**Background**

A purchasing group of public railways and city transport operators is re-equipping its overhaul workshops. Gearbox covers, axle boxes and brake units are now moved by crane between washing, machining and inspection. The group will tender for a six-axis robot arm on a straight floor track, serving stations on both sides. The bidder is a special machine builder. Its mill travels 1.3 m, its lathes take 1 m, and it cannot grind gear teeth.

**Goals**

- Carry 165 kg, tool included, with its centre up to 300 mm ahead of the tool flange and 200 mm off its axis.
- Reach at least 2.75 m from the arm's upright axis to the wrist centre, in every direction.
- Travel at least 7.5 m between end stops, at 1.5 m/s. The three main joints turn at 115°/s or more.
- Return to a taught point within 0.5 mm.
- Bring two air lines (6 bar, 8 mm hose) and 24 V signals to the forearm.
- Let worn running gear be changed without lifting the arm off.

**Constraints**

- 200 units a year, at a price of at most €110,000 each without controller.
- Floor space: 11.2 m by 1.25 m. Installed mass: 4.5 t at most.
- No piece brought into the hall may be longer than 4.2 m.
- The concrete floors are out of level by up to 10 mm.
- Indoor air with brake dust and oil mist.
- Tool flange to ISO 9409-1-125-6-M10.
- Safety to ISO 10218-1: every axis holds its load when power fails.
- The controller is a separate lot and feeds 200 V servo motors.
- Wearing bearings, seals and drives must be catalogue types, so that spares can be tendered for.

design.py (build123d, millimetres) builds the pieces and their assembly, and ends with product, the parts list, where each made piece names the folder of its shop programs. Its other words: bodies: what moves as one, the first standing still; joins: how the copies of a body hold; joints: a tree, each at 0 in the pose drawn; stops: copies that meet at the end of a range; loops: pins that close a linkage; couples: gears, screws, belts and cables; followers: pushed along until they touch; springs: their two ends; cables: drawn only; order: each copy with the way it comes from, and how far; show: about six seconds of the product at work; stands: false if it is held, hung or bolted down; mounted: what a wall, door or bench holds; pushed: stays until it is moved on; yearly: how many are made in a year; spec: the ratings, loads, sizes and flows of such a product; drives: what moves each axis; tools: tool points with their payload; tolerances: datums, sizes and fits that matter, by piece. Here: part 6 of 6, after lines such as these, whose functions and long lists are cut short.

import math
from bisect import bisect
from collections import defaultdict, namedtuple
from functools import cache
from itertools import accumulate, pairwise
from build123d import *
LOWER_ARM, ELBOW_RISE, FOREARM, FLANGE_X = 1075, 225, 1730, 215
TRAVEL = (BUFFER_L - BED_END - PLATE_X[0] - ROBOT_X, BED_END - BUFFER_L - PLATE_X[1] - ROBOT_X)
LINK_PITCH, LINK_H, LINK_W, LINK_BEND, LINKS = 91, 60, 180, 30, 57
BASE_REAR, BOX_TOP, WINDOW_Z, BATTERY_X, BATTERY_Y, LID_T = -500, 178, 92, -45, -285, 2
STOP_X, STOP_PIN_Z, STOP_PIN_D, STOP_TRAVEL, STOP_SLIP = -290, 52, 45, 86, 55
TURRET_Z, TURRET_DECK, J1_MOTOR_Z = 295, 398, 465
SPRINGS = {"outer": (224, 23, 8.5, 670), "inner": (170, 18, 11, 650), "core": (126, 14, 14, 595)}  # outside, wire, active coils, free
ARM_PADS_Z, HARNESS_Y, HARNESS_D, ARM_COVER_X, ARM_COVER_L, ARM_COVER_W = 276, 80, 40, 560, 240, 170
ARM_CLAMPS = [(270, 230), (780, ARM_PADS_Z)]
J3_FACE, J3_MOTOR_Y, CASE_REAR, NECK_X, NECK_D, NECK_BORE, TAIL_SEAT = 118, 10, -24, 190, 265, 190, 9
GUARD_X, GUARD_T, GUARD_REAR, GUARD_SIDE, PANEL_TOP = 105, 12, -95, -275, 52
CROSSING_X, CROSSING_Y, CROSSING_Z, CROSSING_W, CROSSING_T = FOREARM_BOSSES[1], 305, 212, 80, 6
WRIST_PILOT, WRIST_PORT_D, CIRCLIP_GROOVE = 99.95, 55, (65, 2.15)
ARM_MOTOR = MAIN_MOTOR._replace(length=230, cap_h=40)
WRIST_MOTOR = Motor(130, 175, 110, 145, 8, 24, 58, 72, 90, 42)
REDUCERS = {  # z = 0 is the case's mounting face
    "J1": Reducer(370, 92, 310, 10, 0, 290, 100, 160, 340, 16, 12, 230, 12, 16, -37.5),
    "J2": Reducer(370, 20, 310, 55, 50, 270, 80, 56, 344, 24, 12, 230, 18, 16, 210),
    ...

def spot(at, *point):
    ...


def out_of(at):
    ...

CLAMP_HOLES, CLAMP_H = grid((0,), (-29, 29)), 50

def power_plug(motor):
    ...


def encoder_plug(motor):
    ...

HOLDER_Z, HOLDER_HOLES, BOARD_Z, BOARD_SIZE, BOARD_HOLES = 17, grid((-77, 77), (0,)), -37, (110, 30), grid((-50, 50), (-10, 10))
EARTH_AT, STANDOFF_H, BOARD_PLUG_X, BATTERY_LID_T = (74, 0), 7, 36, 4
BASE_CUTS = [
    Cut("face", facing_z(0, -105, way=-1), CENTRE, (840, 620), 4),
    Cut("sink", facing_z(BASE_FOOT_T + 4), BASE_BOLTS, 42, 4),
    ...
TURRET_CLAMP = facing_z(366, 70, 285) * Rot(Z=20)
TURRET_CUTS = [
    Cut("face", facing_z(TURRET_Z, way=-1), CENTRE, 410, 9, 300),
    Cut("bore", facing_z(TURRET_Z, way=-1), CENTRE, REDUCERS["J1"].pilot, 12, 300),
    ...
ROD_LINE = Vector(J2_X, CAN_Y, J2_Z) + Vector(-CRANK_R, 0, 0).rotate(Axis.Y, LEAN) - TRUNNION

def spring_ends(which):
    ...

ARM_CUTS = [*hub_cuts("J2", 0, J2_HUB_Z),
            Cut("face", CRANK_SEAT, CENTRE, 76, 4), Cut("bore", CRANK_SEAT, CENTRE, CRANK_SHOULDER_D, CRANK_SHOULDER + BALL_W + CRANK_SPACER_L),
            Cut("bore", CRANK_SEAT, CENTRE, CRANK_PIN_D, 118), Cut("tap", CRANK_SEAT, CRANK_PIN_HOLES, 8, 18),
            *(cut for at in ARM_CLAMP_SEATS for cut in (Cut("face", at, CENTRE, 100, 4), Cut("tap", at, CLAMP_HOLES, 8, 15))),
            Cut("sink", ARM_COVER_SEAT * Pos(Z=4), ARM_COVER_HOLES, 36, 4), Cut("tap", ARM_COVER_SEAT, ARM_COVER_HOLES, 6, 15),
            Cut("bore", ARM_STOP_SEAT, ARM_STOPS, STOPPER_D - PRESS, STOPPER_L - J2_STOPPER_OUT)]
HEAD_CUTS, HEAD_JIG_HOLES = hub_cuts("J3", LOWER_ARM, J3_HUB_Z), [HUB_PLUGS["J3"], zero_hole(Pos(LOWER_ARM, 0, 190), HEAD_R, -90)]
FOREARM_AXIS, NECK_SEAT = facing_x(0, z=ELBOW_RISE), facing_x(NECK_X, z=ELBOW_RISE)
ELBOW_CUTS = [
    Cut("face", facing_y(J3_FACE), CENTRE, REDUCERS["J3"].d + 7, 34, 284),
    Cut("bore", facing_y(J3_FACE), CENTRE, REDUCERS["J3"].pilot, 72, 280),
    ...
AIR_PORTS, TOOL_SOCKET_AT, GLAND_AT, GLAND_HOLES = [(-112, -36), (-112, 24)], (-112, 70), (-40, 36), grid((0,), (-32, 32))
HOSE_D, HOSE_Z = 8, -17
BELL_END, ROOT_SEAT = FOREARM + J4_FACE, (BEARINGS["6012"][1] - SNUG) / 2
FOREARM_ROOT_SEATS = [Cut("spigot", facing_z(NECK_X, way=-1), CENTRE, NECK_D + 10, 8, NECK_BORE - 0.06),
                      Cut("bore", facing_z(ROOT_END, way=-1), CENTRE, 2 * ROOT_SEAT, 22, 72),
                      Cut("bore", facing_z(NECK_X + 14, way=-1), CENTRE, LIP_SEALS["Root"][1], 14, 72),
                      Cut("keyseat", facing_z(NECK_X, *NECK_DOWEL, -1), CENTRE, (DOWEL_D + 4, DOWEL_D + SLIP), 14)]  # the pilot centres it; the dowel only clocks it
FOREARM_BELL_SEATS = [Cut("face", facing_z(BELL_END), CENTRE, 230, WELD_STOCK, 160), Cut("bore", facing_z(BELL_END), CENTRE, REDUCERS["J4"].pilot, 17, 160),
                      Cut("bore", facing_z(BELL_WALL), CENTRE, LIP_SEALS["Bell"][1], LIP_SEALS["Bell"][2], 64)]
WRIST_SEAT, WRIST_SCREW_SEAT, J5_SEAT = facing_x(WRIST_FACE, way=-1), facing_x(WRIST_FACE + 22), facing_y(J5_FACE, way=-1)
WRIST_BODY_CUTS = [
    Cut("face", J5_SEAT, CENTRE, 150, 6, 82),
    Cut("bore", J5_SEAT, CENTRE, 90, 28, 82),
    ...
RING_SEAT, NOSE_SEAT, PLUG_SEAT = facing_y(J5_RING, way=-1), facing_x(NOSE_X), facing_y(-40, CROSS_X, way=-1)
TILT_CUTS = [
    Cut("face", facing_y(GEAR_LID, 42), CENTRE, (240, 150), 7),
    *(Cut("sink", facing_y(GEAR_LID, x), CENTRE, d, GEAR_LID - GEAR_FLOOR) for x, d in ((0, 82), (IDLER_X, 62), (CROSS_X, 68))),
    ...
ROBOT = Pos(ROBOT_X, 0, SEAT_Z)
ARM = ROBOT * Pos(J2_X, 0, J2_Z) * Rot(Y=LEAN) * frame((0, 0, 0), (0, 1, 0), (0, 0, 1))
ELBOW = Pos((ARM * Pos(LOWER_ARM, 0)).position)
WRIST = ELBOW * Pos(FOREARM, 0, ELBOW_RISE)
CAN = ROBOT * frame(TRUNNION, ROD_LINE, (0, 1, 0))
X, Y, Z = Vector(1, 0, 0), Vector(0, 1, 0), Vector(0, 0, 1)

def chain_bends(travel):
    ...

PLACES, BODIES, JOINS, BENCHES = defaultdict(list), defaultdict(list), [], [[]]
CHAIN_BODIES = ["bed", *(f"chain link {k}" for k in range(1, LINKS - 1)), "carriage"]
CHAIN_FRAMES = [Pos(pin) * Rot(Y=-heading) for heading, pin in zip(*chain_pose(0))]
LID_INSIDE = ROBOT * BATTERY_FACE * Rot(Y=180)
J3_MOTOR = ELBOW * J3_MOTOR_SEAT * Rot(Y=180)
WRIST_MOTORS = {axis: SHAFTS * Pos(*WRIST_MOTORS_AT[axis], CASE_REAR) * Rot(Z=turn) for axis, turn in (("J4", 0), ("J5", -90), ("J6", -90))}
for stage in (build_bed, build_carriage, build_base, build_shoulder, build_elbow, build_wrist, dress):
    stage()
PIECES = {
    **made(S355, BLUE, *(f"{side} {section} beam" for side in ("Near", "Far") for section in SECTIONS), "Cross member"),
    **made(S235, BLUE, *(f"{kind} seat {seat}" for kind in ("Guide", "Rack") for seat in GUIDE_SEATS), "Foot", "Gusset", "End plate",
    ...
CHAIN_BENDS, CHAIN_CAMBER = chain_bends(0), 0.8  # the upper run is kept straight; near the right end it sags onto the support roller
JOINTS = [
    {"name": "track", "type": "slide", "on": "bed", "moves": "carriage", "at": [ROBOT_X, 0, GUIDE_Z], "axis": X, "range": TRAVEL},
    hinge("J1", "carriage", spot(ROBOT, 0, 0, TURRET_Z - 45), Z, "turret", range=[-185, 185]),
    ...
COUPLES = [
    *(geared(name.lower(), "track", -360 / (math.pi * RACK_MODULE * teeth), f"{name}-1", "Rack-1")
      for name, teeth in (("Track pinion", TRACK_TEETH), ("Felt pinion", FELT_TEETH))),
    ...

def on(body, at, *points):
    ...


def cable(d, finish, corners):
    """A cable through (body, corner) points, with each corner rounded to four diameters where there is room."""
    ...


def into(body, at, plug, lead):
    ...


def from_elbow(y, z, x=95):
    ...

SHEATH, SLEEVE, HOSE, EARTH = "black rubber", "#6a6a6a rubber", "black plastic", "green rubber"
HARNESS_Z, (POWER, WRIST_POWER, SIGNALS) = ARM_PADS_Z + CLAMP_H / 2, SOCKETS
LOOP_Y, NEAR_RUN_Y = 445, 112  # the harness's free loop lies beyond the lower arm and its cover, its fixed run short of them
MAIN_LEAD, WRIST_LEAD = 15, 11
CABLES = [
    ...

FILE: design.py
    cable(HARNESS_D, SLEEVE, on("turret", ROBOT * TURRET_CLAMP, (0, 0, CLAMP_H / 2), (110, 0, CLAMP_H / 2)) + on("turret", ROBOT, (345, 320, 490))
          + on("lower arm", ARM, (10, 50, ARM_CLAMPS[0][1] + CLAMP_H / 2), (210, HARNESS_Y, ARM_CLAMPS[0][1] + CLAMP_H / 2),
               (320, HARNESS_Y, ARM_CLAMPS[0][1] + CLAMP_H / 2), (430, HARNESS_Y, HARNESS_Z), (832, HARNESS_Y, HARNESS_Z))
          + on("forearm", ELBOW, (-20, LOOP_Y - 50, -10), (-20, LOOP_Y, 300), (CROSSING_X, LOOP_Y, CROSSING_Z), (CROSSING_X, CROSSING_Y + 15, CROSSING_Z),
               (CROSSING_X, NEAR_RUN_Y, CROSSING_Z), (320, NEAR_RUN_Y, CROSSING_Z), (195, NEAR_RUN_Y + 8, GLAND_AT[1]), (195, GLAND_AT[0] + 34, GLAND_AT[1]))),
    cable(MAIN_LEAD, SHEATH, on("forearm", ELBOW, (95, GLAND_AT[0] - 8, 28), (95, -100, -6), (95, -196, -10), (95, -196, -108), (15, -196, -108))),
    cable(6, SHEATH, from_elbow(-236, 8) + on("forearm", ELBOW, (95, -236, -135)) + into("forearm", J3_MOTOR, encoder_plug(ARM_MOTOR), 35)),
    *(cable(d, SHEATH, from_elbow(y, z, x) + on("forearm", ELBOW, (x, y, 116), *corners) + into("forearm", WRIST_MOTORS[axis], plug(WRIST_MOTOR), lead))
      for axis, plug, d, x, y, z, lead, corners in (
          ("J4", power_plug, WRIST_LEAD, 98, -150, 61, 63, [(-130, -150, 116), (-130, -150, 40), (-175, -20, 40)]),
          ("J4", encoder_plug, 6, 90, -160, 54, 70, [(-145, -160, 116), (-145, -160, 55), (-215, -20, 55)]),
          ("J5", power_plug, WRIST_LEAD, 98, -206, 39, 49, [(0, -206, 116)]), ("J5", encoder_plug, 6, 90, -218, 38, 56, [(-20, -218, 116)]),
          ("J6", power_plug, WRIST_LEAD, 98, -194, 50, 40, [(-60, -194, 116)]), ("J6", encoder_plug, 6, 90, -174, 46, 53, [(-170, -174, 116)]))),
    cable(5, SHEATH, from_elbow(TOOL_SOCKET_AT[0], TOOL_SOCKET_AT[1], 90) + on("forearm", ELBOW, (GUARD_X + 2, *TOOL_SOCKET_AT))),
    *(cable(HOSE_D, HOSE, from_elbow(y + 4, z)) for y, z in AIR_PORTS),
    *(cable(2, f"{colour} rubber", on("carriage", LID_INSIDE, (-71, HOLDER_Z - 20 + 2 * k, 14), (-82, HOLDER_Z - 20 + 2 * k, 14), (-80, BOARD_Z, 45 + 2 * k),
                                      (k - BOARD_PLUG_X, BOARD_Z, 45 + 2 * k), (k - BOARD_PLUG_X, BOARD_Z, 10))) for colour, k in (("red", -1.25), ("black", 1.25))),
    cable(4, SHEATH, on("carriage", LID_INSIDE, (BOARD_PLUG_X, BOARD_Z, 10), (BOARD_PLUG_X, BOARD_Z, 200))  # its loop lets the lid come right out
          + on("carriage", ROBOT, (90, -60, 40), (90, 80, 40), (-250, 62, 60), (BASE_REAR + 8, 62, WINDOW_Z + SIGNALS[1]))),
]

AXES = ("track", "J1", "J2", "J3", "J4", "J5", "J6")
WORK_CYCLE = [(1.5, (-700, -60, 70, 75, 0, 60, 0)), (0.7, (-700, -80, 92, 68, 0, 66, 60)), (0.6, (-700, -70, 70, 75, 0, 80, 60)),
              (1.9, (500, 50, 78, 80, 90, -50, -120)), (1.3, (0, 0, 0, 0, 0, 0, 0))]
SLACK_LINK = LINKS - 14


def show():
    moves, before = [], [0] * len(AXES)
    for seconds, pose in WORK_CYCLE:
        count = max(6, math.ceil(abs(pose[0] - before[0]) / 16))
        times = [math.acos(1 - 2 * k / count) / math.pi for k in range(count + 1)]
        for k in range(1, count + 1):
            now = [a + (b - a) * k / count for a, b in zip(before, pose)]
            chain = {body: round(a - b, 4) for body, a, b in zip(CHAIN_BODIES[1:-1], chain_bends(now[0]), CHAIN_BENDS) if body != CHAIN_BODIES[SLACK_LINK]}
            moves.append({"move": {**dict(zip(AXES, now)), **chain}, "seconds": seconds * (times[k] - times[k - 1]), "steady": True})
        before = pose
    return moves


def in_bore(bore, cuts):
    """Where a bore is gauged: on its axis, below any wider step."""
    step = max((c.depth for c in cuts if c.kind == "bore" and c.at is bore.at and c.points == bore.points and c.size > bore.size), default=0)
    return spot(bore.at, *bore.points[0], -step - min((bore.depth - step) / 2, 12))


def seats(cuts):
    """The bores, reamed holes and spigots that locate something, each with its class."""
    for cut in cuts:
        if cut.kind in ("bore", "ream"):
            yield cut, {"at": in_bore(cut, cuts), "d": cut.size, "size": "H7", "ra": 1.6}
        elif cut.kind == "spigot" and cut.cored % 1:
            yield cut, {"at": spot(cut.at, cut.cored / 2, 0, 2), "d": cut.cored, "size": "js7", "ra": 1.6}


POSITION, J1_POSITION = 0.06, 0.1  # the zones of the seats that set a gear's centre; centre distances hold within as much


def toleranced(cuts, datums=(), axes=(), position=POSITION):
    """datums: a point on the seating face, and one on the register. Seats that lie along one of the axes are held in position to these."""
    features = [feature | ({"position": position} if any(abs(out_of(cut.at).dot(axis)) > 0.99 for axis in axes) else {}) for cut, feature in seats(cuts)]
    return {"general": "ISO 2768-mK", "features": features, **({"datums": datums} if datums else {})}


TOLERANCES = {
    "Base": toleranced(BASE_CUTS),
    "Lower arm": toleranced(ARM_CUTS),
    "Lower arm head": toleranced(HEAD_CUTS),
    "Turret": toleranced(TURRET_CUTS, [(170, 0, TURRET_Z), (REDUCERS["J1"].pilot / 2, 0, TURRET_Z + 6)], [Z], J1_POSITION),
    "Elbow housing": toleranced(ELBOW_CUTS, [spot(NECK_SEAT, 0, 110, 0), spot(NECK_SEAT, 0, NECK_BORE / 2, -6)], [X]),
    "Forearm root": toleranced(FOREARM_ROOT_SEATS, [(0, 110, NECK_X), (0, FOREARM_ROOT_SEATS[0].cored / 2, NECK_X - 4)], [Z]),
    "Forearm bell": toleranced(FOREARM_BELL_SEATS, [(0, -100, BELL_END), (0, REDUCERS["J4"].pilot / 2, BELL_END - 8)], [Z]),
    "Wrist body": toleranced(WRIST_BODY_CUTS, [spot(WRIST_SEAT, 0, 85, 0), spot(WRIST_SEAT, 0, WRIST_PILOT / 2, 2)], [X, Y]),
    "Tilt housing": toleranced(TILT_CUTS, [spot(RING_SEAT, -97, 0, 0), spot(RING_SEAT, -REDUCERS["J5"].pilot / 2, 0, -10)], [X, Y]),
    "together": [["Carriage plate", "Roller housing"]],
}

product = {
    "name": "Six-axis industrial robot arm on a linear floor track",
    "yearly": 200,
    "pieces": PIECES,
    "bodies": BODIES,
    "joins": JOINS,
    "joints": JOINTS,
    "couples": COUPLES,
    "loops": [{"between": ["balancer rod", "lower arm"], "at": spot(CAN, 0, 0, ROD_LINE.length), "axis": Y},
              {"between": CHAIN_BODIES[-2:], "at": spot(CHAIN_FRAMES[-1]), "axis": Y}],
    "stops": [{"joint": "track", "at": TRAVEL[0], "between": ["Carriage plate-1", "Buffer-1"]},
              {"joint": "track", "at": TRAVEL[1], "between": ["Carriage plate-1", "Buffer-3"]},
              *({"joint": "J1 stop", "at": side * STOP_TRAVEL, "between": ["Stop block-1", f"Stop buffer-{k}"]} for k, side in ((1, -1), (2, 1)))],
    "followers": [{"joint": "J1 stop", "between": ["Stop block-1", "Turret-1"], "pushed": True}],
    "springs": [{"copy": f"{which.title()} spring-1", "from": ["balancer rod", spot(CAN, 0, 0, spring_ends(which)[0])],
                 "to": ["balancer", spot(CAN, 0, 0, spring_ends(which)[1])]} for which in SPRINGS],
    "drives": [{"joint": joint, "by": [f"{kind} motor stator-{k}", f"{kind} motor rotor-{k}"], "rated": rated, "peak": peak, "speed": speed, "brake": True, **more}
               for joint, kind, k, rated, peak, speed, more in (
                   ("track", "Track", 1, 6000, 10000, 1500, {}), ("J1", "Main", 1, 3800, 9500, 130, {}), ("J2", "Arm", 1, 6300, 13200, 115, {}),
                   ("J3", "Arm", 2, 5700, 12200, 125, {}), ("J4", "Wrist", 1, 1000, 2500, 180, {}), ("J5", "Wrist", 2, 1000, 2500, 180, {"with": "J4"}),
                   ("J6", "Wrist", 3, 600, 1500, 260, {"with": "J5"}))],  # J6's motor turns with J4 as well
    "tools": [{"on": "Tool flange-1", "at": spot(WRIST, FLANGE_X, 0, 0), "payload_kg": 165}],
    "cables": CABLES,
    "tolerances": TOLERANCES,
    "order": BENCHES[0],
    "show": show(),
    "stands": False,
    "mounted": [name for name in BODIES["bed"] if name.startswith(("Floor pad", "Levelling anchor"))],
    "spec": {"grams": 4000000, "volts": 200, "watts": 5500, "mates": [["Tool flange-1", "PCD 125"]]},
}
